Subject: Floor scrubber robot for our dealers

We make floor-cleaning machines and sell them through about forty dealers, who also do the service. Their customers, mostly shopping centres and stations, can no longer staff the night shift. We want a robot that scrubs and dries hard indoor floors by itself. We expect to sell 120 a year.

It should hold 45 litres of clean water and take up 46 litres of dirty water, with 64 kg of water aboard as the rated load. It should travel at 1 m/s and work 2.4 hours on a charge at an average of 850 W. The scrubbed path must be at least 500 mm wide, and the floor must be dry even where the robot has turned on the spot. It may be up to 1,100 mm long and 1,300 mm high, must drive through 1,100 mm openings, and may weigh 170 kg dry. It will meet 6 % ramps, 5 mm door sills at full speed, and detergent all day.

People will be about. It must stop when it touches someone, and no single fault may disable the emergency stop. We will have it assessed to IEC 63327.

It has to use our present charging dock: two sprung contacts on the centreline, 185 and 235 mm above the floor, giving 29.2 V and 25 A.

Customers must be able to change brushes and squeegee rubbers without tools. One technician should reach the batteries and electronics without a hoist, and one person should be able to push a dead robot away.

The build cost should stay under 9,500 euros, and all tooling together under 60,000 euros.

We have our own assembly hall, a general metalworking and welding shop, and a paint line. Our regular suppliers cover castings, forgings, plastics and rubber mouldings, machining, printed parts, harnesses and circuit boards.

The designer's answer:

**199 kg on a ramp**

I estimate 135 kg dry. With 64 kg of water that is 199 kg, or 1,950 N. A 6 % ramp with 2 % rolling resistance takes 1,950 × 0.08 = 156 N. On two 250 mm wheels that is 9.8 N m each. The chosen gearmotors give 17 N m rated and 35 N m peak, and at 76 rpm they drive the robot at 1 m/s.

A single steered drive wheel would need 19.5 N m and a steering motor as well. Two driven rear wheels and a front castor steer by speed difference and turn on the spot.

The dock's 29.2 V suits eight lithium iron phosphate cells in series. Two 12.8 V, 100 Ah batteries hold 2,560 Wh, and 80 % of that at 850 W lasts 2.4 hours.

**Scrubbing between castor and wheels**

The castor swivels 502 mm ahead of the axle and the tyres reach 125 mm forward, which leaves 377 mm. One 500 mm disc would not fit without a longer robot. Two 280 mm discs, 284 mm apart, fit and cover 564 mm.

The deck weighs about 16 kg, so each brush presses with 78 N. At a friction of 0.5 and a mean radius of 0.11 m it needs 4.3 N m, and its gearmotor gives 9.

**Water above water**

With tanks side by side, 45 kg would move some 320 mm across the robot during a shift. That shifts 141 N m, or 250 N of wheel load on the 566 mm track. I stack the tanks instead: clean water round the batteries, dirty water above, round a dry bay.

Both tanks are rotationally moulded polyethylene. Injection moulds this large would consume the tooling budget. The process asks for rounded edges, 2° of draft on deep cores and closed inserts moulded in. Pitches scatter by about 0.5 %, so the frame has 14 mm holes under heavy washers for its M8 tank screws.

The lower wall is 5 mm. The upper one is 8 mm with six struts, because it bears 0.12 bar of suction. On the 216 mm mouth that is 440 N, which holds the lid down, so the lid has no latch.

The lower tank has room for more than the upper can take. A 75 mm tube therefore hangs airtight in the filler. Once water covers its end, the air above is trapped and filling stops at 45 litres.

**Drying the whole turning circle**

When the robot turns on the spot, the brushes' outer edge sweeps a radius of 307 + 140 = 447 mm about the axle's middle. A blade only 564 mm wide on the same arc would reach 376 mm and leave a wet ring. The rear blade is 884 mm wide, and its tips reach 458 mm when centred.

So wide a squeegee will hit things. It swings 30° each way and rolls 3°, has wall rollers outside its tips, and slides out of open slots under two hand knobs when struck. Six thumb screws clamp both blades.

**One lift, used twice**

Brush deck and squeegee share the same links, tower design and self-locking actuator, which saves drawings and stock. Parallel links 150 mm long keep each tool level. The actuator gives 500 N against the deck's 157 N. Of its 60 mm stroke the deck uses 50 and the squeegee 58. The rod's pin runs in a 30 mm slot, so the tool floats once it lies on the floor.

**Wheels on their own bearings**

If the castor carried nothing, each wheel would bear 976 N, 31 mm outside the outer bearing. That bearing then takes 976 × (1 + 31/35) = 1,840 N, a fifth of a 6004's dynamic rating. A 20 mm stainless axle sees 39 MPa of bending there, and 116 MPa if a side push of half that load at the floor adds 61 N m. The gearbox floats on its key, so it takes no end load.

The castor is rated for 120 kg, 60 % of the loaded robot.

The frame is laser-cut steel, a 3 mm deck and 5 mm rails, located by tabs in slots and welded. This needs little fixturing at 120 a year. The castor's seat hangs on two ears, which pass its sill load into the front plate and webs as well as the deck.

**Stopping among people**

The bumper trips in its first 3 mm, and the dock contacts stand only 12 mm behind its face. From 0.15 m/s, at 0.75 m/s² on a level wet floor, the robot would run on another 15 mm. Down a 6 % ramp, which leaves 0.16 m/s², it would run on 70 mm. The contacts would meet a flat wall first.

Near anything it must therefore creep at 0.1 m/s, or at 0.03 m/s downhill; the model still has 0.15 m/s. Even with a tenth less grip it then stops in 3 + 100² / (2 × 675) = 10.4 mm on the level and 3 + 30² / (2 × 86) = 8.2 mm down the ramp, well within the 30 mm stroke. On the level that leaves 1.6 mm, or 16 ms for switch and driver to act. It runs at 1 m/s only while lidar and sonars see a clear way.

Stop button, brake release and body switch each open two channels. Each channel has its own relay, and either one cuts the drives and lets the spring brakes close. A hand lever lifts both brakes so that a dead robot can be pushed.

**Parts for 120 robots**

Camera covers, float duct and lid blocks are sintered nylon, which needs no tools. The brush shroud is vacuum formed. Axles, bearing housings and brush hubs are turned. Blades and skirts are cut from rubber sheet. Our own steel parts are stainless or coated. Motors, actuators, castors, sensors, batteries, valves and pump are bought.

**Cables, hoses and building order**

Battery current passes a 125 A fuse, a plug, an 80 A fuse and an isolator on the rear face. Cables to the upper body cross the hinge in a slack loop, and sealed conduits carry them through the tanks. The suction hose bows out behind, with slack for the squeegee's drop and swing.

The frame is welded and coated first. Running gear, lower tank, brush deck, squeegee, batteries and electronics follow, then the upper body on its front hinge. For service the upper tank is drained and tilted. Its weight makes 87 N m and a gas spring takes 50, which leaves about 37 / 0.66 = 56 N at the handle.

**Check against the brief**

- Tanks: 45 and 46 litres by calculation, with nothing to spare. A moulding 0.5 % small loses 1.5 %, or 0.7 litres, so fill tube and level switch must be set on the first mouldings.
- Rated load of 64 kg: a 45 kg fill keeps within it, but the loaded frame fails at sills, as below. Both tanks full would be 91 kg, so the dirty tank must be drained before refilling; an interlock for that isn't in the model yet.
- Speed: met, 1 m/s where the way is clear.
- Running time: met by calculation with new batteries, 2.4 hours; their loss with age has still to be worked out. At the pump's full 2 l/min a fill lasts 22 minutes at most, so water ends a shift before the batteries do unless the flow is cut.
- Scrub path: 564 mm over both discs, to be tested. The discs stand 4 mm apart, and the bristles' spread has to close that strip, or the discs must be staggered.
- Dry after turning: missed when the squeegee swings. The blade covers the circle only while centred; at 30° one tip reaches 410 mm, not 447. A lock must hold the arm centred in such turns, yet let go when a tip strikes a wall. How it does both has still to be worked out, and drying is then to be tested.
- Size: met. Length is about 980 mm over the hose and 1,050 mm with the squeegee fully swung, against 1,100; width 918 mm over the rollers, 182 mm less than the openings; height 1,170 mm, against 1,300. The centred squeegee stands 139 mm outside the body on each side; fully swung, it stands out about 220 mm on one side.
- Mass: to be weighed. Piece weights suggest up to 146 kg, against 170.
- Ramp: at 146 kg dry, climbing takes 10.3 N m a wheel of the rated 17. The drag of brushes and blades must be added to that; grip on a wet ramp to be tested.
- Sill: missed. I estimate up to 300 MPa in steel that yields at 355, and every door repeats it. Welds that bear 71 MPa two million times would last about 2,000,000 × (71 / 300)³ = 26,500 sills, or 530 nights at 50 a night. The sheet round the castor must be thickened until its welds' fatigue sum holds. The load at each weld has still to be worked out for that, and the sill is then to be tested.
- Stop on touch: missed along the sides, at the squeegee and astern, where no switch senses contact and only sonars and cameras can prevent it. Pressure-sensitive edges there must stop the wheels and then allow only a move away. Walls will stop it too, but if the edges opened the stop channels, it would wait all night for a reset. The edges' give, and their leads on a squeegee that swings and breaks away, have still to be worked out. At the front bumper not shown: 10.4 mm, of the 12 before the dock contacts meet a flat wall, rest on an assumed grip and leave out the delay of switch and driver. Both must be measured, and the creep speeds cut to suit.
- Single fault and IEC 63327: to be tested and assessed.
- Dock: met for position, contacts at 185 and 235 mm, and for current, 25 A through a 40 A fuse. To be tested that the dock's springs reach the 12 mm past the bumper's face.
- Changes without tools: met for the rubbers. For brushes to be tested, since a 46 mm high brush must pass a flexible skirt 42 mm above the floor.
- Access by one technician: to be tested; the tank must be drained first.
- Pushing by one person: to be tested.
- Detergent: to be tested.
- Build cost and tooling: not costed; both must be added up from quotes before release. Moulded tanks, printed covers and the shared lift serve them.

One more weak spot: with a blocked hose the mouth's rim may sink 2 to 3 mm and let in a little air. It needs a stiffening ring, still to be designed.

**Numb sides and a wandering squeegee**

The model that follows still lacks the edges, swing lock, thicker castor sheet, rim ring, refilling interlock and lower creep speeds. All six hold up its release.

design.py (build123d, millimetres) builds the pieces and their assembly, and ends with product, the parts list, where each made piece names the folder of its shop programs. Its other words: bodies: what moves as one, the first standing still; joins: how the copies of a body hold; joints: a tree, each at 0 in the pose drawn; stops: copies that meet at the end of a range; loops: pins that close a linkage; rolls: how it runs on the floor; springs: their two ends; cables: drawn only; order: each copy with the way it comes from, and how far; show: about six seconds of the product at work; along: threaded on before the wire is fixed; slings: cloth or cord fast to two bodies; yearly: how many are made in a year; spec: the ratings, loads, sizes and flows of such a product; drives: what moves each axis; tools: tool points with their payload. Part 1 of 7:

FILE: design.py
"""Autonomous floor scrubber. It faces -x, its left side is -y, and the origin lies on the floor under the rear axle."""

import functools
import math

from build123d import *


SIDES = (-1, 1)  # left, right
UP, DOWN, FORE, AFT, LEFT, RIGHT = (0, 0, 1), (0, 0, -1), (-1, 0, 0), (1, 0, 0), (0, -1, 0), (0, 1, 0)
BASE = (Align.CENTER, Align.CENTER, Align.MIN)

# ---- Body
HALF_WIDTH, FACE_HALF = 320, 248  # sides; flat faces between the bevels
BEVEL, REAR_BEVEL = 46, 58  # depth of the bevels round the body
LOWER_WALL, UPPER_WALL, TANK_EDGE, CORE_DRAFT = 5, 8, 10, 2  # the upper tank bears the vacuum; draft of the cores that the tanks shrink onto
DECK_Z, SLOT_Z, SEAM_Z, SEAM_GAP = 288, 345, 667, 4
UPPER_Z = SEAM_Z + SEAM_GAP
FRONT_ARC = [(-585, SLOT_Z), (-547, 660), (-432, 1070)]  # the front face, x and z
BROW_CORNER_Z, RIDGE, SHOULDER, WAIST = 1061, (-111, 1126), (142, 939), (91, 560)  # the upper tank's profile, one bevel's depth inside it
SIDE_LEAN, FLANK_CORNER_Z, FLANK = 2.5, 1075, [(-108, 1140), (157, 952), (89, 560)]  # its side faces, which lean in from the seam
TAIL_LOW, TAIL_HIGH = (189, 190), (117, 719)  # rear edge of the lower tank's side face
STEP_LOW, STEP_HIGH, STEP_FALL = (-6, SEAM_Z), (37, 770), 0.37  # the seam rises to two cheeks, whose tops fall rearward
CHEEK_Y, LEDGE_Y, LEDGE_DROP = 276, 308, 26
FALL_X, FLOOR_FALL = -480, 2  # inboard of the cheeks the waste tank's floor falls to its drain, and the lower tank's top sheds spills off the rear
KEEL_X, KEEL_SWEEP = -480, 0.43  # V-shaped back of the lidar slot
ARCH_X, ARCH_R, LOBE_X, LOBE_Y = 20, 140, 15, 244
WELL_FRONT, WELL_REAR, WELL_HALF, WELL_R = -330, 38, 240, 30  # battery well at the deck
BAY_FRONT, BAY_REAR, BAY_HALF, BAY_TOP = -290, 48, 215, 960  # dry bay under the upper tank, at its roof
CHANNEL_X, CHANNEL_Y = 96, (-62, 102)  # hose channel in the rear face, at the deck
SHAFT_FRONT, SHAFT_REAR, SHAFT_HALF = -47, 14, 160  # dry shaft under the console, at the bay's roof
HINGE_X, HINGE_Z, NOSE_R = -527, 646, 22
KNUCKLE_IN, KNUCKLE_OUT, KNUCKLE_R, KNUCKLE_GAP = 136, 196, 20, 4
FILL_HALF, FILL_Z, FILL_BACK, FILLER_X, FILLER_D = 76, 545, -440, -492, 48  # recess behind the flap
CLEAN_Z, FILLER_SOCKET = 470, 10  # the fill tube ends at the clean water's full level, so that the waste tank takes a whole fill
INSERT_SLOT, CONSOLE_SLOT, TANK_SCREW_HOLE = 1.5, (8.5, 5.5), 14  # play for the tanks' inserts, whose pitches scatter by 0.5 % and grow with warm water
SLEEVE_D, SLEEVE_L, HINGE_PIN_D, HINGE_PIN_IN, HINGE_PIN_OUT = 14, 58, 10, 62, 186
CONDUIT_D, USB_CONDUIT_D, CONDUIT_WALL = 12, 20, 2  # sealed cable ways through the tanks; the wide ones pass a USB-C plug
STRUT_D, FRONT_STRUT_AT, SIDE_STRUT_AT, ROOF_STRUT_AT = 25, (75, 920), (-110, 890), (188, 120)  # hold the waste tank's walls apart against the vacuum

# ---- Lid and covers
LID_SEAT, LID_SLOPE = (-420, 0, 1071.5), 10.4  # floor of the lid's recess
LID_HALF, LID_GAP, LID_WALL, LID_EDGE = 228, 3.5, 3.5, 7
LID_AXIS, LID_REAR, LID_TAB, LID_ROD_D = (279, 23), 262, 150, 8  # along the seat and above it
RECESS_REAR = -128
MOUTH_X, MOUTH_D, GASKET_H = 137, 216, 5.5  # opening under the lid, and its seal's free height
LID_BLOCK_L, LID_BLOCK_R, LID_BLOCK_SCREWS = 72, 15.5, (34, 58)
COVER_WALL, COVER_SEAT = 3, 4  # printed covers: wall, and thickness under a screw's head
BROW_TOP, BROW_LOW, BROW_NOSE, BROW_HALF, BROW_NOSE_HALF = 1044, 946, (-529, 992), 184, 140
BROW_SCREW_Y, BROW_SCREW_Z, BROW_SCREW_TILT = 129, (959, 976), 8
BEZEL_HALF, BEZEL_LOW, BEZEL_TOP, BEZEL_EYE_Z, BEZEL_SCREW_Y = 76, 674, 737, 704, 64
FLAP_HALF, FLAP_LOW, FLAP_WALL, FLAP_EAR = 74, 540, 2.4, 8
FLAP_RING_CORD = 1.3  # O-rings, squeezed between the ears and the sleeves, hold the flap where it is left
CAMERA, CAMERA_EYE = (90, 25, 25), (84, 22)
CAMERA_PITCH, CAMERA_BOSS_AT, BEZEL_BOSS_X, CAMERA_BOSS_D, CAMERA_PLATE_T = 45, (50, -13), 43, 8, 2  # each camera is screwed to a plate, and that to two bosses of its cover
POD_LOBES = [((-145, 1011), 24), ((-310, 953), 48), ((-379, 783), 24)]  # outline: centres and radii
POD_THIN, POD_THICK, POD_EDGE, POD_NOSE, POD_TILT = 20, 55, 8, (-271, 942), -5
POD_SCREW_AT = [(-145, 1011), (-285, 984), (-380, 779)]
POD_CONDUIT, POD_CONDUIT_L = (-247, 918), 94
LAMP_Y, LAMP_Z, LAMP_RISE, LENS_T = 287, 488, 3.2, 3
LAMP_OUTLINE, LAMP_BOW = [(15, 104), (-24, 14), (-23, -57), (14, -104), (22, -104), (22, 104)], (-10, 62)
LAMP_SCREW_AT, LAMP_CONDUIT_Z = [(12.5, 84), (12, -86)], 522
CONSOLE, CONSOLE_R, CONSOLE_X = (162, 480, 3), 12, -6
CONSOLE_SCREW_Y, GRIP_X, GRIP_PITCH, CONSOLE_SCREW_X = 226, -26, 64, 70
CONSOLE_ROW, CONSOLE_PITCH = 74, 113  # screws along both long edges keep the seal squeezed
SCREEN_AT, SCREEN_BODY, STOP_AT, KEY_AT, SOUNDER_AT, PANEL_HOLE = (0, 0), (76, 130), (25, 135), (25, -130), (-15, -130), 22.3
HANDLE_X, HANDLE_PITCH, HANDLE_ROOM, HANDLE_BAR, HANDLE_FOOT = 100, 140, (116, 50), (26, 16), 8  # lifts the upper body and steers the robot by hand
REAR_POD_AT, REAR_POD_HALF, REAR_POD_DEPTH, REAR_POD_TOP, REAR_POD_LOW = (178, 377), 34, 38, (-84, -66), (74, 60)  # its ends at the tank and at its face
REAR_POD_SCREW_AT, REAR_SONAR_X, REAR_LEAD_Y, DROP_SENSOR = [(-72, 0), (36, -20), (36, 20)], -18, -9, (18, 24)

# ---- What holds the upper body shut and open
GAS_SPRING_LOW, GAS_SPRING_HIGH = (-320, 624), (-64, 851)  # its balls, x and z: 342 apart when shut, 580 when open
GAS_SPRING_L, GAS_SPRING_STROKE, GAS_SPRING_ROD, GAS_SPRING_TUBE, GAS_SPRING_BODY = 585, 250, 8, 18, 292
STUD_BALL, STUD_RISE, STUD_THREADS, SOCKET_D, SOCKET_L = 10, 11, (12.5, 9), 16, 20
SPRING_PLATE, SPRING_PLATE_PITCH, SPRING_PLATE_HOLE = (84, 44, 10), 60, 6
SPRING_BRACKET_W, SPRING_BRACKET_LOW, SPRING_BRACKET_SCREW_Y, SPRING_BRACKET_SCREWS = 34, -78, 20, (-26, -66)  # from the ball's seat
LATCH_Y, LATCH_Z, LATCH_PITCH, LATCH_FOOT, LATCH_RISE, LATCH_STRAP_D, LATCH_BALL, LATCH_OPEN = 160, (600, 712), 44, 2, (17, 22), 10, 18, 146  # z and rise: of keeper and pivot

# ---- Frame
SHEET, PLATE, HEAVY_PLATE = 3, 5, 8
EDGE_BREAK = 0.4
UNDER_Z = DECK_Z - SHEET
NOSE_X, CORNER_R, BAND_T, BAND_LOW, BAND_SIDE_LOW, BAND_STEP_X, BAND_END = -588, 62, 2, 134.5, 153, -397, 13
PANEL_X = NOSE_X + BAND_T  # face of the dark front plate
PANEL_WINDOW, PANEL_Z = (422, 112), 209
BAND_SCREW_X, BAND_SCREW_Z, PANEL_SCREW_Y, PANEL_SCREW_Z = (-283, -47), 273, 247, 197
RAIL_Y, EAR_Y, WEB_X, GUSSET_X, BULKHEAD_X, DECK_END = 210, 44, -483, -62, 82, 140
FRAME_LOW, RAIL_LOW = 108, 172
TAB_L, TAB_PLAY = 20, 0.2  # tabs in slots locate the plates for welding; they are plug-welded and ground flush
RAIL_TABS, FRONT_EAR_TABS, REAR_EAR_TAB, WEB_TABS, GUSSET_TAB_Y, BULKHEAD_TAB_Y, MAST_TAB = (-350, -150, 110), (-536, -440), (64, 190), (85, 170), 180, 140, 65
TANK_SCREW_AT = [(-372, 150), (-150, 275), (115, 150)]
MAST_X, MAST_TOP, MAST_FLANGE = (-285, -95), 512, 34
LANE_HALF, LANES = 42, [(-324, -294), MAST_X, (-80, 30)]  # openings between the batteries: cables, actuators, cables
CASTOR_SEAT, EAR_FRONT, REAR_EAR_LOW = (104, 116), -552, 150
EAR_ARM_LOW, EAR_ARM_R = 256, 10  # over the insulator each front ear reaches on to the front plate, which takes the castor's moment at a sill
BUMPER_LUG, SKID_LUG, SKID_LUG_CUT, BAND_LUG = (60, 46), (124, 68), (49, 35), (24, 30)
SONAR, SONAR_FRONT, SONAR_SIDE_X, SONAR_SIDE_Z = (76, 50, 26), (159, 211), (-418, -217), 230
SONAR_PORT = (21, -15)  # for its air-temperature sensor
CONTACT, CONTACT_Z, CONTACT_PITCH, INSULATOR, INSULATOR_SCREW_Y = (96, 12, 15), (185, 235), 60, (190, 80, 5), 85
LUG_WINDOW, LUG_REACH, LUG_H = (30, 11), 9, 16  # each cable's lug lies on the brass itself, in a window of the insulator
LIDAR_X, LIDAR_SCREW_Y = -527, 18
BUMPER_D, BUMPER_X, BUMPER_Y, BUMPER_Z, BUMPER_R, BUMPER_END, BUMPER_TRAVEL = 25, -597.5, 329, 121, 75, -416, 30
BUMPER_ROD_Y, BUMPER_ROD_D, BUMPER_ROD_L, GUIDE_LOW, GUIDE_PLAY = 185, 16, 124, 104, 0.5
LUG_SLOT, WEB_SLOT, WASHER_M16 = 4, 13, (17, 30, 3)  # struck at a corner, the bumper swings about its far rod through the whole stroke, and neither rod binds
BUMPER_SENSOR_X, BUMPER_SENSOR_GAP = BUMPER_X + BUMPER_ROD_L + 4, 2  # it stands over the rod, whose end trips it in the first 3 mm; from 0.15 m/s the robot stops in 15 more on a wet floor
SWITCH_LUG, SWITCH_LUG_Z = (23, 38), 137
BUMPER_LUG_X = BUMPER_X + BUMPER_D / 2 + BUMPER_TRAVEL
SKID_D, SKID_X, SKID_Y, SKID_Z, SKID_R, SKID_LUG_Z, SKID_TOP = 10, (-522, -428), (268, 315), 72, 15, 125, 141

# ---- Running gear
WHEEL_R, TYRE_W, RIM_R, SPOKES = 125, 70, 70, 5
AXLE_D, KEY_W, KEY_L, KEYWAY_DEPTH, HUB_KEYWAY = 20, 6, 18, 3.5, 12.8  # keys to DIN 6885
BEARING_Z, BEARING_D, BEARING_W, BEARING_SEAT, HOUSING_BORE = (-4, 31), 42, 12, 20.01, 41.99  # 6004, seats k5 and M7; outward from the rail's face
HUB_Z, RIM_FACE_Z, GEARBOX_W, MOTOR_RISE, HOUSING_PCD, HOUSING_PILOT = (71, 93), 105, 40, 92, 72, 50
KEY_Z, HOUSING_R, HOUSING_FLANGE, HOUSING_NOSE, SEAL = (-25, 82), 45, 10, (27, 52), (25, 42, 7)
CIRCLIP, CIRCLIP_GROOVE = (26, 1.2), (19, 1.3)  # DIN 471; it holds the bearings, so that the gearbox's hollow shaft floats on its key
CASTOR_X, CASTOR_HOLES = -502, (80, 60)
RELEASE_AT, RELEASE_PITCH = (-108, 420), 70  # lever on the rear face that lifts both brakes and opens the stop circuit
REAR_NOTCH_Y, REAR_NOTCH_HALF = 181, 22  # for the cables from the rear face
CASTOR = dict(wheel=80, width=30, height=108, trail=36, race=64, gap=40, axle=10)
SUPPORT = dict(wheel=50, width=18, height=70, trail=22, race=34, gap=22, axle=6)

# ---- Lifts: deck and squeegee have the same links, tower and actuator
LINK_L, LINK_R, LINK_PITCH, LINK_WEB, LINK_PLAY = 150, 12, 60, 22, 1.5  # the play on each side takes up welding, bending and coat
EYE_PIN_D, EYE_HOLE, PIN_SPACER, PIN_CHAMFER = 10, 10.3, (14, 1.5), 0.6
PIN_D, PIN_HOLE, FRAME_PIN_Z, TOWER_PIN_Z, TOWER_H = 8, 8.3, 168, 36, 110
TOWER_X, TOWER_Z, TOWER_MID, TOWER_SCREW_Y = (-290, -90), (154, 129), 18, 28
TOWER_BASE, TOWER_REACH = (-14, 40), 48
ROD_X, ROD_Z, ACTUATOR_L, ACTUATOR_EYE = 35, 65, 155, 20
ROD_SLOT = 30  # once the tool lies on the floor, the rod's pin runs on down this slot, and the tool floats
STROKE, DECK_LIFT, BRUSH_WEAR, SQUEEGEE_RISE, SQUEEGEE_DROP = 60, 40, 10, 25, 33  # both tools can sink below the floor's level, to follow hollows and wear
LINK_Y = EAR_Y + SHEET + LINK_PLAY + 1  # inner face of a link, beyond the bush's flange
LINK_GRIP, ACTUATOR_GRIP = 109.4, 95.6  # between the clips of a pin
ACTUATOR_Z = TOWER_Z[0] + ROD_Z + ACTUATOR_L

# ---- Brush deck
BRUSH_X, BRUSH_Y, BRUSH_R, BRUSH_TOP = -272, 142, 140, 86
SHROUD_R, SHROUD_LOW, SHROUD_WALL, SHROUD_DRAFT, SHROUD_WAIST = 165, 87, 3, 3, 25
DECK_PLATE_Z, DECK_PLATE_R = TOWER_Z[0] - PLATE, 86
SKIRT_R, SKIRT_T, SKIRT_LOW, SKIRT_ARC, SKIRT_MID, SKIRT_BAND_H, SKIRT_BAND_T, SKIRT_SCREW_STEP = 164.6, 3, 42, 168, 84, 22, 1, 38
BRUSH_MOTOR_PCD, BRUSH_PILOT, NOZZLE_X, NOZZLE_GAP, TEE_Y = 84, 50, 68, 6, -50
GROOVE_R, GROOVE_LIP, GROOVE_DEPTH, GROOVE_HOLE = (60, 82), 74, 12, 10  # the lip overhangs, so that the spinning water is driven down to the holes
HUB_H, HUB_R, DRIVE_PIN_R, MAGNET_R = 32, 50, 40, 36
BRUSH_BORE, CONE_H, DRIVE_PIN_PROUD, DRIVE_HOLE = 44, 20, 6, 10  # the cone centres a brush before the pins meet it; short pins in wide holes let it tip off

# ---- Squeegee
BLADE_Z, BLADE_H, BLADE_T, WALL_LOW, CORE_T, STRAP_T = 25, 53, 3, 21, 25, 2  # BLADE_Z: raised clear of the floor
FRONT_BLADE, REAR_BLADE = (-355, 635, 43), (-261, 580, 49.3)  # centre x, inner radius, half angle
BEAM_Z = BLADE_Z + BLADE_H + SHEET
THUMB_SCREWS = (45, 40, 25)  # their lengths, from the middle outward
PORT_X, PORT_D, PORT_WALL, PORT_BORE, PORT_H = 301, 38, 2, 30, 45
KNOB_AT, ROLLER_AT, ROLLER_R, ROLLER_H, ROLLER_LIFT = (276, 150), (122, 412), 47, 22, 15  # the rollers stand outside the blades' tips, and ahead of them
SUPPORT_AT, SUPPORT_REACH, SUPPORT_Z, BLADE_SET = (270, 348), 76, 104, 3  # the castors let the blades fold over by BLADE_SET; their nuts adjust it
SWING_X, SWING, STOP_R, STOP_D, STOP_PLAY, ARM_T = TOWER_X[1] - TOWER_MID, 30, 60, 20, 1, 10
SWING_PLATE_Z, SPRING_Z = TOWER_Z[1] - HEAVY_PLATE, (BEAM_Z + TOWER_Z[1]) / 2
SWING_HUB, KING_PIN, POST_D, SPRING_R = (34, 41.5), (20, 45), 8, (84, 231)
KING_PIN_L = 80  # an M16 screw through a sleeve; it ends two pitches beyond the ring of its lock nut
ARM_L, ARM_HALF, ROLL_Z, ROLL, PRONG_Y = 288, 30, 109, 3, (33, 46)  # the yoke rolls on a second king pin, so that the blades follow the floor
YOKE_GAP, PITCH_SCREW_AT = 2, (10, 12)  # the beam is drawn up against two set screws at each knob, which set its pitch
YOKE_Z = BEAM_Z + YOKE_GAP

# ---- Water and air
OUTLET_AT, OUTLET_D, PUMP_AT, WATER_HOSE_Z = (200, 190), 22, (-100, 250), 274
SUCTION_X, STANDPIPE_D, STANDPIPE_WALL, STANDPIPE_L = 113, 40, 3, 270
ELBOW_R, ELBOW_SOCKET, INLET_HOSE_Y, INLET_HOSE_BEND, INLET_CUFF = 30, 15, -200, 50, 30
BASKET, BASKET_PIPE_AT, BASKET_PIPE_L = (62, 100), (-173, -153), 130  # the debris basket hangs over the water, beside the mouth, and is lifted out under the lid
PIPE_PEG, PIPE_PEG_AT = (12, 13), (33, 78)
HATCH_AT, HATCH_D, HATCH_THREAD = (172, 820), 120, 130  # a clean-out behind each side channel, for rinsing the drained tank
VACUUM_X, VACUUM_EAR_R, VACUUM_GAP, DUCT_D, DUCT_EAR_R = -198, 86, 7, 44, 58
CAGE_X, CAGE_R, SEAT_Z, CAGE_LOW, BALL_D = -342, 33, 970, 850, 56  # the seat stands well above the full level, so that the suction cannot draw the ball shut early
WASTE_Z, HORN_L, HORN_Y, HORN_DROP, AIR_PIPE_X, AIR_PIPE_L = 870, 95, 52, 62, 32, 154  # the level switch stops work before the float shuts
LOBE_DRAIN_AT, LOBE_DRAIN_D = (188, 270), 16
DRAIN_AT, DRAIN_D, DRAIN_WALL, DRAIN_BEND = (115, 72), 38, 3, 45  # in the waste tank's floor
DRAIN_LOW, DRAIN_CLIP_Z, DRAIN_TOP, DRAIN_STAND = 340, 800, 855, 40  # the hose, 900 long, is stowed in a loop; let down, it reaches the floor behind the squeegee
SIGHT_Y, SIGHT_Z, SIGHT_L = 229, 316, 180  # a full tank reads just under its upper elbow
STAY_X, STAY_Z, BODY_OPEN, LID_OPEN, FLAP_OPEN, FLOAT_RISE = -200, (626, 694), 70, 110, 83.5, 63.9
PAD_AT, COUPLER_SEAL, VACUUM_SEAL = (100, 170), (56, 11, 10), (100, 29.5, 10)  # sponge rings: outside, width, thickness

# ---- Electrics
BATTERY, BATTERY_AT, TERMINAL_AT = (330, 172, 215), (-140, 145), (140, 44)
DATA_PORT_AT, DATA_PORT = (105, 70), (14, 4)  # two CAN sockets on each battery
PAN_T, PAN_H, PAN_CORNER, PAN_PLAY = 2, 20, 24, 3  # the play on each side takes a case 2 mm over size, and the coat
PAN_PAD = (14, 110, 4)  # sponge, which fills that play
BAR_X, BAR_L, BAR_H, BAR_FLANGE, BAR_SCREW_X, BAR_SCREW_Y, TRAY_SCREW_Y = (-232, -88), 380, 37.5, 30, 18, 28, 62
TRAY_X, TRAY_Y, TRAY_H, TRAY_T, TRAY_LIP, LID_SCREW_Y = (-322, 40), (-175, 206), 100, 2, 24, 150  # the gas spring passes on its left
TRAY_Z = MAST_TOP + BAR_H
SHELF_Z = TRAY_Z + TRAY_T
DRIVER, WHEEL_DRIVER_AT, TOOL_DRIVER_AT = (150, 100, 34), (-60, -122), (-225, -122)
COMPUTER, COMPUTER_AT, BOARD, BOARD_AT = (130, 105, 42), (-235, 145), (160, 110, 1.6), (-70, 143)
BOARD_HOLES = [(x, s * y) for x, y in ((-74, 49), (-34, 36), (30, 36), (74, 49)) for s in SIDES]
FUSE_X, CONTACTOR_X, STUD_Y, STUD_H, CHARGE_AT = -102, -214, 24, 48, (-160, 62)
ISOLATOR_AT, ISOLATOR_PITCH, ISOLATOR_RECESS = (-146, 596), 88, 10  # on the rear face, so that the body need not be lifted for it
ISOLATOR_CONDUIT, GROMMET = (32, 3, 150), (24, 30, 37, 2.2)  # the grommet: bore, hole, flange, and its thickness
BOARD_Z = SHELF_Z + 6
SOCKETS = {  # the controller board's sockets, from its middle
    "supply": (57, -46), "contactor": (40, -46), "deck lift": (22, -46), "squeegee lift": (6, -46), "pump": (-10, -46), "valve": (-26, -46), "left lamp": (-42, -46), "right lamp": (-58, -46),
    "console": (56, 46), "body switch": (38, 46), "left bumper": (22, 46), "right bumper": (6, 46), "clean level": (-10, 46), "waste level": (-26, 46), "left sonars": (-42, 46), "right sonars": (-58, 46),
    "camera hub": (-70, 28), "computer": (-70, 12), "drivers": (-70, -14), "stop button": (72, 28), "brake release": (72, 13), "dock": (-70, 0), "batteries": (-70, -30)}
PLUG_X, PLUG_Y, PLUG_Z = (-11, 2), -12, (563, 611)  # battery plug: its plus and minus poles, and its ends
SWITCH_Y, SWITCH_REACH, SWITCH_PITCH, SWITCH_T, SWITCH_MAGNET_T = 130, 30, 36, 8, 14  # the reach: from the screws of the body switch and its magnet to the seam
HUB_AT = (-110, -120)  # camera hub under the bay's roof
LOOP_X, CLAMP_AT, CLAMP_SCREW = -279, (68, 808), 53  # cables to the upper body, and their clamp
LOOP_CABLES = {34: 7, 47: 4, 58: 5, 70: 3, 77: 3, 86: 6, 102: 5}  # y and diameter
BOSS_GAIN, BOSS_BLEND = 0.15, 0.9  # the melt over an insert, and round its foot
INSERTS, INSERT_WAIST = {4: (12, 13), 5: (13, 14), 8: (16, 19)}, (-4.5, -1.5)  # closed inserts, moulded into the tanks: thread, outside and length
CLIPS = {8: (7, 14, 0.9), 10: (8, 16, 1), 16: (12, 23, 1.3)}  # DIN 6799 by shaft: groove, outside, thickness
LARGE_WASHERS = {4: (4.3, 12, 1), 8: (8.4, 23, 4)}  # ISO 7093 and DIN 6340, by thread: bore, outside, thickness
CLINCH = {4: (5.4, 7.9, 2), 5: (6.4, 8.7, 2), 6: (8.7, 11, 4)}  # self-clinching nuts by thread: hole, body, height


# ---------------------------------------------------------------- Drawing aids
def sin(angle):
    return math.sin(math.radians(angle))


def cos(angle):
    return math.cos(math.radians(angle))


def tan(angle):
    return math.tan(math.radians(angle))


def place(origin, out=UP, across=None):
    """A place whose z points out, and whose x points across."""
    return Plane(origin, x_dir=across, z_dir=out).location


def way(spot, local=UP):
    """A direction of that place, in the product."""
    return [round(v, 5) for v in (spot * Pos(local)).position - spot.position]


def point(spot, *local):
    return tuple(round(v, 2) for v in (spot * Pos(*local)).position)


def lifted(spots, by):
    return [spot * Pos(0, 0, by) for spot in spots]


def behind(spots, by):
    """The places on the far side of work so thick, facing away."""
    return [spot * place((0, 0, -by), DOWN) for spot in spots]


def outline(points, radii=(), bow=None):
    """A flat shape with rounded corners; with bow, its first side is an arc through that point."""
    with BuildSketch() as shape:
        with BuildLine():
            if bow:
                ThreePointArc(points[0], bow, points[1])
                Polyline(*points[1:], points[0])
            else:
                Polyline(*points, close=True)
        make_face()
        for corner, radius in zip(points, radii):
            if radius:
                fillet(shape.vertices().sort_by_distance((*corner, 0))[0], radius)
    face = shape.sketch.face()
    return face if face.normal_at().Z > 0 else -face


def window(x0, x1, y0, y1, radius):
    return outline([(x0, y0), (x1, y0), (x1, y1), (x0, y1)], [radius] * 4)


def grown(face, by):
    return Face(face.outer_wire().offset_2d(by, kind=Kind.INTERSECTION))


def belt(circles):
    """The outline round circles (centre, radius), given anticlockwise."""
    corners = []
    for (a, ra), (b, rb) in zip(circles, circles[1:] + circles[:1]):
        normal = math.degrees(math.atan2(b[1] - a[1], b[0] - a[0]) - math.acos((ra - rb) / math.dist(a, b)))
        corners.append((normal, (a[0] + ra * cos(normal), a[1] + ra * sin(normal)), (b[0] + rb * cos(normal), b[1] + rb * sin(normal))))
    with BuildSketch() as shape:
        with BuildLine():
            for (normal, start, end), following in zip(corners, corners[1:] + corners[:1]):
                Line(start, end)
                TangentArc(end, following[1], tangent=(-sin(normal), cos(normal)))
        make_face()
    return shape.sketch.face()


def folded(path, thickness, radius):
    """The section of a sheet whose middle follows the path, with that inside radius at each bend."""
    heads = [(Vector(b) - Vector(a)).normalized() for a, b in zip(path, path[1:])]
    left, right = [], []
    for corner, a, b in zip(path, heads[:1] + heads, heads + heads[-1:]):
        shift = Vector(-a.Y - b.Y, a.X + b.X) * (thickness / 2 / (1 + a.dot(b)))
        turn = round(a.cross(b).Z, 6)
        left.append((tuple(Vector(corner) + shift)[:2], turn and radius + thickness * (turn < 0)))
        right.append((tuple(Vector(corner) - shift)[:2], turn and radius + thickness * (turn > 0)))
    return outline(*zip(*left, *right[::-1]))


def side_prism(face, y0, y1):
    """A shape drawn in x and z, from y0 to y1."""
    return Solid.extrude(Plane.XZ.offset(-y0) * face, (0, y1 - y0, 0))


def block(x0, x1, y0, y1, z0, z1):
    return Solid.make_box(x1 - x0, abs(y1 - y0), z1 - z0, Plane((x0, min(y0, y1), z0)))


def peg(spot, diameter, z0, z1):
    """A cylinder along the z of that place."""
    return (spot * Pos(0, 0, z0)) * Solid.make_cylinder(diameter / 2, z1 - z0)


def slot(spot, diameter, z0, z1):
    """A peg, drawn out along the x of its place by the play that an insert needs."""
    with BuildPart() as body:
        with BuildSketch(Plane(spot * Pos(0, 0, z0))):
            SlotCenterToCenter(INSERT_SLOT, diameter)
        extrude(amount=z1 - z0)
    return body.part


def revolved(profile, radii=()):
    """A round piece from its half section (radius, z)."""
    return Solid.revolve(Plane.XZ * outline(profile, radii), 360, Axis.Z)


def curved(radius, thickness, arc, z0, z1):
    """A rolled strip about z, symmetric about x."""
    section = Plane.XZ * outline([(radius, z0), (radius + thickness, z0), (radius + thickness, z1), (radius, z1)])
    return Solid.revolve(section.rotate(Axis.Z, -arc / 2), arc, Axis.Z)


def radial(radius, angle, z):
    return place((radius * cos(angle), radius * sin(angle), z), (cos(angle), sin(angle), 0), UP)


def holes(diameter, *spots):
    """Round holes in the sketch that is being drawn."""
    with Locations(*[tuple(spot.position if isinstance(spot, Location) else spot)[:2] for spot in spots]):
        Circle(diameter / 2, mode=Mode.SUBTRACT)


def mirrored(half):
    """The whole of an outline that is symmetric about x, from its corners (x, y, radius) on one side."""
    corners = [*[(x, -y, r) for x, y, r in half], *[corner for corner in half[::-1] if corner[1]]]
    return outline([corner[:2] for corner in corners], [corner[2] for corner in corners])


def cornered(*corners):
    """An outline from its corners (x, y, radius)."""
    return outline([corner[:2] for corner in corners], [corner[2] for corner in corners])


# ---------------------------------------------------------------- Faces of the body
FRONT_EDGE = Edge.make_three_point_arc(*[(x, 0, z) for x, z in FRONT_ARC])
FRONT_CENTRE, FRONT_R = FRONT_EDGE.arc_center, FRONT_EDGE.radius


def front(z, inset=0):
    """x and z of the front face at that height, or of a face so far behind it."""
    return FRONT_CENTRE.X - math.sqrt((FRONT_R - inset) ** 2 - (z - FRONT_CENTRE.Z) ** 2), z


def on_front(y, z):
    spot = Vector(front(z)[0], 0, z)
    return place(spot + Vector(0, y, 0), spot - FRONT_CENTRE, LEFT)


def on_bevel(side, z):
    """A place on the front bevel, with its x toward the robot's left."""
    lean = BEVEL / (HALF_WIDTH - FACE_HALF)
    spot = Vector(front(z, lean * (LAMP_Y - FACE_HALF))[0], 0, z)
    out = (spot - FRONT_CENTRE).normalized()
    return place(spot + Vector(0, side * LAMP_Y, 0), out + Vector(0, side * lean, 0), Vector(LEFT) + out * side * lean)


def on_line(a, b, depth, y, x=None, z=None):
    """A place on the flat face that stands depth outside the side face's edge from a down to b; its x runs down the face."""
    along = (Vector(b[0], 0, b[1]) - Vector(a[0], 0, a[1])).normalized()
    out = Vector(-along.Z, 0, along.X)
    start = Vector(a[0], y, a[1]) + out * depth
    return place(start + along * ((x - start.X) / along.X if z is None else (z - start.Z) / along.Z), out, along)


def on_tail(y, z):
    """On the lower tank's rear face."""
    return on_line(TAIL_HIGH, TAIL_LOW, REAR_BEVEL * 0.991, y, z=z)


def on_back(y, z):
    """On the upper tank's rear face."""
    return on_line(SHOULDER, WAIST, BEVEL, y, z=z)


def on_core(neutral, widens, x, y, z, out):
    """A place at height z on the drafted wall that passes x, y at the neutral height and faces out; its x runs up the wall."""
    lean, out = widens * tan(CORE_DRAFT), Vector(out)
    return place(Vector(x, y, z) - out * lean * (z - neutral), out + Vector(UP) * lean, Vector(UP) - out * lean)


on_well, on_bay = functools.partial(on_core, DECK_Z, 1), functools.partial(on_core, BAY_TOP, -1)


def strut(face, wall):
    """A strut that stands square on the inside of the upper tank's face and passes a wall of the bay: its tip, its hole, and its length."""
    tip = face * place((0, 0, -UPPER_WALL), DOWN)
    hole = Plane(wall).intersect(Axis(tip))
    return tip, Location(hole, tip.orientation), math.ceil((hole - tip.position).length) + 4


def cheek_z(x):
    return STEP_HIGH[1] - STEP_FALL * (x - STEP_HIGH[0])


def fall(x):
    """How far the seam's inner part lies under its edge."""
    return (x - FALL_X) * tan(FLOOR_FALL)


def on_fall(x, y, z):
    """A place on the falling part of a face whose edge has the height z."""
    return Pos(x, y, z - fall(x)) * Rot(0, FLOOR_FALL, 0)


def aimed(start, target, short):
    """A conduit from a face toward the centre of a rounded corner of that radius: its outer end, its inner end, and its length."""
    out = (start.position - Vector(target)).normalized()
    length = math.floor((start.position - Vector(target)).length - short) - 1
    return place(start.position - out * 1.8, out), place(Vector(target) + out * short, -out), length


# ---------------------------------------------------------------- Places
SEAT = Pos(LID_SEAT) * Rot(0, -LID_SLOPE, 0)
LID_BLOCKS = [SEAT * place((LID_AXIS[0], s * (LID_TAB + 1), 0), UP, (0, s, 0)) for s in SIDES]
LID_BLOCK_INSERTS = [spot * Pos(x, 0, 0) for spot in LID_BLOCKS for x in LID_BLOCK_SCREWS]
BROW_INSERTS = [place((front(z)[0], s * BROW_SCREW_Y, z), (-cos(BROW_SCREW_TILT), 0, sin(BROW_SCREW_TILT)), RIGHT) for s in SIDES for z in BROW_SCREW_Z]
BROW_CHIN = Vector(front(BROW_LOW)[0], 0, BROW_LOW)
BROW_TIP = Vector(BROW_NOSE[0], 0, BROW_NOSE[1])
BROW_EYE = place((BROW_CHIN + BROW_TIP) / 2, (BROW_TIP - BROW_CHIN).cross(Vector(RIGHT)), LEFT)
BEZEL_EYE = on_front(0, BEZEL_EYE_Z) * Pos(0, 0, COVER_WALL)
BEZEL_INSERTS = [on_front(s * BEZEL_SCREW_Y, BEZEL_EYE_Z) for s in SIDES]
LEANS = [Pos(0, s * HALF_WIDTH, UPPER_Z) * Rot(s * SIDE_LEAN, 0, 0) * Pos(0, -s * HALF_WIDTH, -UPPER_Z) for s in SIDES]
PODS = [lean * Plane.XZ.offset(-s * HALF_WIDTH).location for s, lean in zip(SIDES, LEANS)]
POD_NOSE_AT = Pos(*POD_NOSE) * Rot(0, 0, POD_TILT)
POD_CHIN = 20  # how far the pod's underside falls from its nose
POD_EYE = POD_NOSE_AT * place((0, -POD_CHIN / 2, (POD_THIN + POD_THICK) / 2), (0, POD_THIN - POD_THICK, POD_CHIN), AFT)
POD_EYES = [PODS[0] * POD_EYE, PODS[1] * place((POD_EYE.position.X, POD_EYE.position.Y, -POD_EYE.position.Z), [v * k for v, k in zip(way(POD_EYE), (1, 1, -1))], way(POD_EYE, FORE))]
POD_INSERTS = [lean * place((x, s * HALF_WIDTH, z), (0, s, 0)) for s, lean in zip(SIDES, LEANS) for x, z in POD_SCREW_AT]
CAMERAS = [eye * Pos(0, 0, -COVER_WALL) for eye in (BEZEL_EYE, BROW_EYE, *POD_EYES)]
CAMERA_BOSSES, BEZEL_BOSSES = [[Pos(s * x, CAMERA_BOSS_AT[1]) for s in SIDES] for x in (CAMERA_BOSS_AT[0], BEZEL_BOSS_X)]
CAMERA_TAPS = [Pos(s * CAMERA_PITCH / 2, 0) for s in SIDES]
LAMPS = [on_bevel(s, LAMP_Z) for s in SIDES]
LENSES = [LAMPS[0] * Pos(0, 0, LAMP_RISE), LAMPS[1] * Pos(0, 0, LAMP_RISE + LENS_T) * Rot(0, 180, 0)]
LAMP_SAG = LAMP_SCREW_AT[0][1] ** 2 / (2 * FRONT_R) * cos(math.degrees(math.atan2(BEVEL, HALF_WIDTH - FACE_HALF)))
LAMP_INSERTS = [lamp * Pos(-s * x, y, -LAMP_SAG) for s, lamp in zip(SIDES, LAMPS) for x, y in LAMP_SCREW_AT]
LAMP_CORNER_R = WELL_R + (LAMP_CONDUIT_Z - DECK_Z) * tan(CORE_DRAFT)
LAMP_CONDUITS = [aimed(on_bevel(s, LAMP_CONDUIT_Z), (WELL_FRONT + WELL_R, s * (WELL_HALF - WELL_R), LAMP_CONDUIT_Z), LAMP_CORNER_R) for s in SIDES]
BROW_CONDUIT = aimed(on_front(-75, BROW_NOSE[1]), (BAY_FRONT + WELL_R * (1 - tan(CORE_DRAFT)), -75, BAY_TOP - WELL_R), WELL_R)
POD_CONDUITS = [place((POD_CONDUIT[0], s * (BAY_HALF + POD_CONDUIT_L + 0.5), POD_CONDUIT[1]), (0, s, 0)) for s in SIDES]
FRONT_STRUTS = [strut(on_front(s * FRONT_STRUT_AT[0], FRONT_STRUT_AT[1]), on_bay(BAY_FRONT, 0, BAY_TOP, AFT)) for s in SIDES]
SIDE_STRUTS = [strut(lean * place((SIDE_STRUT_AT[0], s * HALF_WIDTH, SIDE_STRUT_AT[1]), (0, s, 0)), on_bay(0, s * BAY_HALF, BAY_TOP, (0, -s, 0))) for s, lean in zip(SIDES, LEANS)]
ROOF_STRUTS = [strut(SEAT * Pos(ROOF_STRUT_AT[0], s * ROOF_STRUT_AT[1]), Pos(0, 0, BAY_TOP)) for s in SIDES]
DASH = on_line(RIDGE, SHOULDER, BEVEL, 0, x=CONSOLE_X)
DASH_TOP = DASH * Pos(0, 0, CONSOLE[2])
GRIPS = [DASH_TOP * Pos(GRIP_X, s * CONSOLE_SCREW_Y) for s in SIDES]
GRIP_INSERTS = [DASH * Pos(GRIP_X + k * GRIP_PITCH / 2, s * CONSOLE_SCREW_Y) for s in SIDES for k in SIDES]
CONSOLE_INSERTS = [DASH * Pos(CONSOLE_SCREW_X, s * CONSOLE_SCREW_Y) for s in SIDES] + [DASH * Pos(s * CONSOLE_ROW, k * CONSOLE_PITCH) for s in SIDES for k in (-1, 0, 1)]
HANDLE = on_line(RIDGE, SHOULDER, BEVEL, 0, x=HANDLE_X) * Rot(0, 0, 90)
HANDLE_INSERTS = [HANDLE * Pos(s * HANDLE_PITCH / 2, 0) for s in SIDES]
HUB = place((*HUB_AT, BAY_TOP), DOWN, AFT)
HUB_INSERTS = [HUB * Pos(s * 48, 0) for s in SIDES]
VACUUM = place((VACUUM_X, 0, BAY_TOP), DOWN, AFT)
VACUUM_INSERTS = [VACUUM * Rot(0, 0, a) * Pos(VACUUM_EAR_R, 0) for a in (0, 120, 240)]
DUCT_SCREWS = [VACUUM * Rot(0, 0, a) * Pos(DUCT_EAR_R, 0) for a in (154, 206)]
MUFFLER = VACUUM * place((HORN_L, -HORN_Y, HORN_DROP), AFT, UP)
AIR_PIPES = [place((AIR_PIPE_X, s * HORN_Y, BAY_TOP - HORN_DROP), AFT) for s in SIDES]  # the left one airs the bay, the right one takes the exhaust
AIR_PIPE_HOLES = [hole for s in SIDES for hole in (place(on_bay(BAY_REAR, s * HORN_Y, BAY_TOP - HORN_DROP, FORE).position, FORE), place(on_back(s * HORN_Y, BAY_TOP - HORN_DROP).position, AFT))]
CLAMP = on_bay(BAY_FRONT, *CLAMP_AT, AFT) * Rot(0, 0, -90)
CLAMP_INSERTS = [CLAMP * Pos(s * CLAMP_SCREW, 0) for s in SIDES]
STANDPIPE = Pos(SUCTION_X, 0, UPPER_Z - fall(SUCTION_X - STANDPIPE_D / 2))
ELBOW = STANDPIPE * place((0, 0, STANDPIPE_L), UP, LEFT)
BASKET_PIPE = place((*BASKET_PIPE_AT, BAY_TOP + UPPER_WALL + STANDPIPE_D / 2), FORE, RIGHT)
BASKET_AT = BASKET_PIPE * Pos(0, 0, BASKET_PIPE_L - 13)
PIPE_HOLES = [place((0, STANDPIPE_D / 2, z), RIGHT) for z in PIPE_PEG_AT]
PIPE_PEGS = [BASKET_PIPE * hole for hole in PIPE_HOLES]
HATCHES = [on_back(s * HATCH_AT[0], HATCH_AT[1]) for s in SIDES]
DRAIN = on_fall(*DRAIN_AT, UPPER_Z) * place((0, 0, 0), DOWN)
DRAIN_CLIP = on_back(DRAIN_AT[1], DRAIN_CLIP_Z)
SIGHT = on_tail(SIGHT_Y, SIGHT_Z)
SIGHT_ELBOWS = [SIGHT, SIGHT * Pos(-SIGHT_L, 0) * Rot(0, 0, 180)]
RELEASE = on_tail(*RELEASE_AT)
RELEASE_INSERTS = [RELEASE * Pos(s * RELEASE_PITCH / 2, 0) for s in SIDES]
ISOLATOR = on_tail(*ISOLATOR_AT)
ISOLATOR_INSERTS = [ISOLATOR * Pos(0, s * ISOLATOR_PITCH / 2) for s in SIDES]
ISOLATOR_HOLES = [place(on_well(WELL_REAR, *ISOLATOR_AT, FORE).position, FORE), place(ISOLATOR.position, AFT)]
ISOLATOR_WAY, TRAY_GROMMET = ISOLATOR_HOLES[0] * place((0, 0, 3), DOWN), place((TRAY_X[1], *ISOLATOR_AT), AFT)
REAR_PODS = [on_tail(s * REAR_POD_AT[0], REAR_POD_AT[1]) for s in SIDES]
REAR_POD_INSERTS = [pod * Pos(*spot) for pod in REAR_PODS for spot in REAR_POD_SCREW_AT]
REAR_SONAR = Pos(REAR_SONAR_X, 0, REAR_POD_DEPTH)
DROP_EYE = place((sum(REAR_POD_LOW) / 2, 0, REAR_POD_DEPTH / 2), (REAR_POD_DEPTH, 0, REAR_POD_LOW[0] - REAR_POD_LOW[1]))  # sees the floor 90 behind the squeegee
DROP_SENSORS = [pod * DROP_EYE for pod in REAR_PODS]
COUPLER_SEAT = on_fall(SUCTION_X, 0, SEAM_Z - 3)
COUPLER_TOP = COUPLER_SEAT.position.Z
COUPLER = on_well(CHANNEL_X, 0, COUPLER_TOP - 23, AFT)
COUPLER_INSERTS = [COUPLER * Pos(0, -s * 36) for s in SIDES]
PADS = [on_fall(PAD_AT[0], s * PAD_AT[1], SEAM_Z) for s in SIDES]
STAY_INSERTS = [on_well(STAY_X, WELL_HALF, STAY_Z[0], LEFT), on_bay(STAY_X, BAY_HALF, STAY_Z[1], LEFT)]
SPRING_PLATE_AT = on_bay(GAS_SPRING_HIGH[0], -BAY_HALF, GAS_SPRING_HIGH[1], RIGHT) * Rot(0, 0, 90)
SPRING_PLATE_INSERTS = [SPRING_PLATE_AT * Pos(s * SPRING_PLATE_PITCH / 2, 0) for s in SIDES]
HIGH_BALL = SPRING_PLATE_AT * Pos(0, 0, SPRING_PLATE[2] + STUD_RISE)
LOW_BALL = Pos(GAS_SPRING_LOW[0], HIGH_BALL.position.Y, GAS_SPRING_LOW[1])
GAS_ROD, GAS_TUBE = [place(a.position, RIGHT, b.position - a.position) for a, b in ((LOW_BALL, HIGH_BALL), (HIGH_BALL, LOW_BALL))]
BODY_OPENED = Pos(HINGE_X, 0, HINGE_Z) * Rot(0, -BODY_OPEN, 0) * Pos(-HINGE_X, 0, -HINGE_Z)
GAS_SPRING_TRAVEL = round(((BODY_OPENED * HIGH_BALL).position - LOW_BALL.position).length - (HIGH_BALL.position - LOW_BALL.position).length, 1)
LOW_STUD = GAS_ROD * Pos(0, 0, -STUD_RISE)
SPRING_BRACKET = on_well(WELL_FRONT, LOW_STUD.position.Y, GAS_SPRING_LOW[1], AFT)
SPRING_BRACKET_HOLES = [Pos(x, -SPRING_BRACKET_SCREW_Y) for x in SPRING_BRACKET_SCREWS]
SPRING_BRACKET_INSERTS = [SPRING_BRACKET * hole for hole in SPRING_BRACKET_HOLES]
LATCH_KEEPER, LATCH_BRACKET = on_tail(LATCH_Y, LATCH_Z[0]), on_back(LATCH_Y, LATCH_Z[1])
LATCH_INSERTS = [foot * Pos(0, s * LATCH_PITCH / 2) for foot in (LATCH_KEEPER, LATCH_BRACKET) for s in SIDES]
LATCH_SEAT, LATCH_PIVOT = [(foot * Pos(0, 0, rise)).position for foot, rise in zip((LATCH_KEEPER, LATCH_BRACKET), LATCH_RISE)]
LATCH = place(LATCH_PIVOT, LATCH_SEAT - LATCH_PIVOT, RIGHT)
BODY_SWITCHES = [on_well(WELL_REAR, SWITCH_Y, SEAM_Z - fall(BAY_REAR) - SWITCH_REACH, FORE), on_bay(BAY_REAR, SWITCH_Y, UPPER_Z - fall(BAY_REAR) + SWITCH_REACH, FORE) * Rot(0, 0, 180)]
SWITCH_INSERTS = [case * Pos(0, s * SWITCH_PITCH / 2) for case in BODY_SWITCHES for s in SIDES]
LEVELS = [on_well(WELL_FRONT, 0, DECK_Z + 32, AFT), on_bay(-60, BAY_HALF, WASTE_Z, LEFT)]
LOBE_DRAINS = [place((LOBE_DRAIN_AT[0], s * LOBE_DRAIN_AT[1], TAIL_LOW[1]), DOWN) for s in SIDES]
FILLER = place((FILLER_X, 0, FILL_Z))

OUTLET = place((*OUTLET_AT, DECK_Z), DOWN, LEFT)
PUMP = place((BULKHEAD_X + SHEET, *PUMP_AT), AFT, RIGHT)
PUMP_HOLES = [(36, -34), (90, -34)]
PUMP_SCREWS = [PUMP * Pos(*hole, SHEET) for hole in PUMP_HOLES]
VALVE_LINE = [OUTLET * place((x, 0, DECK_Z - PUMP_AT[1]), AFT, DOWN) for x in (70, 122)]  # strainer and solenoid valve
TANK_INSERTS = [place((x, s * y, DECK_Z), DOWN) for s in SIDES for x, y in TANK_SCREW_AT]
LUG_SLEEVES = [place((HINGE_X, s * (FILL_HALF - 1), HINGE_Z), (0, s, 0), FORE) for s in SIDES]
KNUCKLE_SLEEVES = [place((HINGE_X, s * (KNUCKLE_IN + 1), HINGE_Z), (0, s, 0), FORE) for s in SIDES]
KNUCKLES = [Pos(HINGE_X, s * (KNUCKLE_IN + KNUCKLE_OUT) / 2, HINGE_Z) for s in SIDES]
HINGE_PINS = [place((HINGE_X, s * HINGE_PIN_IN, HINGE_Z), (0, s, 0), AFT) for s in SIDES]
HINGE_GROOVES = (2.5, KNUCKLE_IN - 2.8 - HINGE_PIN_IN)
HINGE_CLIPS = [pin * Pos(0, 0, HINGE_GROOVES[0]) * place((0, 0, 0), UP, (0, s, 0)) for s, pin in zip(SIDES, HINGE_PINS)] + [pin * Pos(0, 0, HINGE_GROOVES[1]) for pin in HINGE_PINS]
LAMP_SINK, BROW_SINK = 0.7, 1.3  # where the face lies aslant; the other inserts are flush
LOWER_M4 = [*lifted(LAMP_INSERTS, -LAMP_SINK), *REAR_POD_INSERTS, *SWITCH_INSERTS[:2]]
LOWER_M5 = [*COUPLER_INSERTS, *PADS, STAY_INSERTS[0], *RELEASE_INSERTS, *ISOLATOR_INSERTS, *SPRING_BRACKET_INSERTS, *LATCH_INSERTS[:2]]
UPPER_M4 = [*lifted(BROW_INSERTS, -BROW_SINK), *BEZEL_INSERTS, *POD_INSERTS, *GRIP_INSERTS, *CONSOLE_INSERTS, *HUB_INSERTS, *SWITCH_INSERTS[2:]]
UPPER_M5 = [*LID_BLOCK_INSERTS, *VACUUM_INSERTS, DRAIN_CLIP, STAY_INSERTS[1], *CLAMP_INSERTS, *SPRING_PLATE_INSERTS, *LATCH_INSERTS[2:]]
LOWER_INSERTS, UPPER_INSERTS = {4: LOWER_M4, 5: LOWER_M5, 8: TANK_INSERTS}, {4: UPPER_M4, 5: UPPER_M5, 8: HANDLE_INSERTS}

# Holes drilled in the tanks: place and diameter
LOWER_HOLES = [*[(p, CONDUIT_D) for conduit in LAMP_CONDUITS for p in (conduit[0] * Pos(0, 0, 1.8), conduit[1])], *[(p, 12) for p in SIGHT_ELBOWS],
               (FILLER, FILLER_D), (OUTLET, OUTLET_D), (LEVELS[0], 20), *[(p, LOBE_DRAIN_D) for p in LOBE_DRAINS], *[(p, ISOLATOR_CONDUIT[0]) for p in ISOLATOR_HOLES],
               *[(place((HINGE_X, s * y, HINGE_Z), (0, s * k, 0)), SLEEVE_D) for s in SIDES for y, k in ((FILL_HALF, -1), (KNUCKLE_IN - KNUCKLE_GAP, 1))]]
UPPER_HOLES = [*[(hole, STRUT_D) for _, hole, _ in FRONT_STRUTS + SIDE_STRUTS + ROOF_STRUTS],
               *[(p, USB_CONDUIT_D) for p in (BROW_CONDUIT[0] * Pos(0, 0, 1.8), BROW_CONDUIT[1], *POD_CONDUITS, *behind(POD_CONDUITS, POD_CONDUIT_L))], *[(p, STANDPIPE_D) for p in AIR_PIPE_HOLES],
               (VACUUM, DUCT_D), *[(p, 4) for p in DUCT_SCREWS], (place(STANDPIPE.position, DOWN), STANDPIPE_D), (DRAIN, DRAIN_D), (LEVELS[1], 20), *[(p, PIPE_PEG[0]) for p in lifted(PIPE_PEGS, UPPER_WALL)],
               *[(place((HINGE_X, s * y, HINGE_Z), (0, s * k, 0)), SLEEVE_D) for s in SIDES for y, k in ((KNUCKLE_IN, -1), (KNUCKLE_OUT, 1))]]
TANK_HOLE_DEPTH, TANK_HOLE_START = 14, 5


def lengthwise(y, thickness):
    """Both places of a frame plate drawn in x and z, with its inner face y from the middle."""
    return [Plane.XZ.offset(y).location, Plane.XZ.offset(-y - thickness).location]


def crosswise(x, thickness):
    """Both places of a frame plate drawn in y and z, with its front face at x."""
    return [place((x + thickness, 0, 0), FORE, LEFT), place((x, 0, 0), AFT, RIGHT)]


BAND_LUGS = [place((x, s * (HALF_WIDTH - BAND_T - PLATE), BAND_SCREW_Z), (0, s, 0), UP) for s in SIDES for x in BAND_SCREW_X]
BAND_SCREWS = [*[lug * Pos(0, 0, PLATE + BAND_T) for lug in BAND_LUGS], *[place((NOSE_X, s * PANEL_SCREW_Y, PANEL_SCREW_Z), FORE) for s in SIDES]]
MASTS = [place((sum(MAST_X) / 2, s * (EAR_Y + SHEET), DECK_Z), UP, (-s, 0, 0)) for s in SIDES]
SONARS = [*[place((PANEL_X, s * SONAR_FRONT[0], SONAR_FRONT[1]), FORE, RIGHT) for s in SIDES], *[place((x, s * HALF_WIDTH, SONAR_SIDE_Z), (0, s, 0), AFT) for s in SIDES for x in SONAR_SIDE_X],
          *[pod * REAR_SONAR for pod in REAR_PODS]]
CONTACTS = [place((PANEL_X + SHEET, 0, z), FORE, RIGHT) for z in CONTACT_Z]
INSULATOR_AT = place((PANEL_X + SHEET, 0, sum(CONTACT_Z) / 2), AFT, RIGHT)
CONTACT_SCREWS = [place((PANEL_X + SHEET + INSULATOR[2], s * CONTACT_PITCH / 2, z), AFT) for z in CONTACT_Z for s in SIDES]
INSULATOR_NUTS = [INSULATOR_AT * Pos(s * INSULATOR_SCREW_Y, 0, INSULATOR[2]) for s in SIDES]
CONTACT_LUGS = [place((PANEL_X + SHEET, 0, z), AFT, RIGHT) for z in CONTACT_Z]
FRAME_NUTS = behind(BAND_SCREWS[-2:], BAND_T + SHEET) + behind(PUMP_SCREWS, 2 * SHEET)
LIDAR_SCREWS = [place((LIDAR_X, s * LIDAR_SCREW_Y, UNDER_Z), DOWN) for s in SIDES]
BUMPER_RODS = [place((BUMPER_X, s * BUMPER_ROD_Y, BUMPER_Z), AFT, UP) for s in SIDES]
BUMPER_GROOVE = BUMPER_LUG_X + PLATE - BUMPER_X
BUMPER_CLIPS = [rod * Pos(0, 0, BUMPER_GROOVE) for rod in BUMPER_RODS]
BUMPER_SPRINGS = lifted(BUMPER_CLIPS, CLIPS[BUMPER_ROD_D][2])
BUMPER_SPRING = dict(wire=1.8, outer=21, active_coils=10, free_length=77, fitted_length=round(WEB_X - WASHER_M16[2] - BUMPER_LUG_X - PLATE - CLIPS[BUMPER_ROD_D][2], 1))
BUMPER_SENSOR_Z = BUMPER_Z + BUMPER_ROD_D / 2 + BUMPER_SENSOR_GAP
BUMPER_SENSORS = [place((BUMPER_SENSOR_X, s * BUMPER_ROD_Y, BUMPER_SENSOR_Z), UP, RIGHT) for s in SIDES]
SWITCH_LUGS = [place((BUMPER_SENSOR_X, s * BUMPER_ROD_Y, SWITCH_LUG_Z + PLATE * (s < 0)), (0, 0, s), AFT) for s in SIDES]
SKIDS = [place((sum(SKID_X) / 2, s * SKID_Y[0], 0), UP, (s, 0, 0)) for s in SIDES]
SKID_LUGS = [place((sum(SKID_X) / 2, s * SKID_Y[0], SKID_LUG_Z + PLATE * (s < 0)), (0, 0, s), AFT) for s in SIDES]
SKID_SPAN = SKID_X[1] - SKID_X[0]
SKID_NUTS = [place((x, s * SKID_Y[0], z), out) for z, out in ((SKID_LUG_Z, DOWN), (SKID_LUG_Z + PLATE, UP)) for s in SIDES for x in SKID_X]
CASTOR_AT = place((CASTOR_X, 0, CASTOR["height"]))
CASTOR_BOLTS = [CASTOR_AT * place((k * CASTOR_HOLES[0] / 2, s * CASTOR_HOLES[1] / 2, -3), DOWN) for k in SIDES for s in SIDES]

WHEELS = [place((0, s * (RAIL_Y + PLATE), WHEEL_R), (0, s, 0), UP) for s in SIDES]
BEARINGS = [wheel * Pos(0, 0, z) for wheel in WHEELS for z in BEARING_Z]
WHEEL_KEYS = [wheel * place((AXLE_D / 2 - KEYWAY_DEPTH, 0, z), AFT, UP) for wheel in WHEELS for z in KEY_Z]
HOUSING_HOLES = [Rot(0, 0, 45 + 90 * k) * Pos(HOUSING_PCD / 2, 0) for k in range(4)]
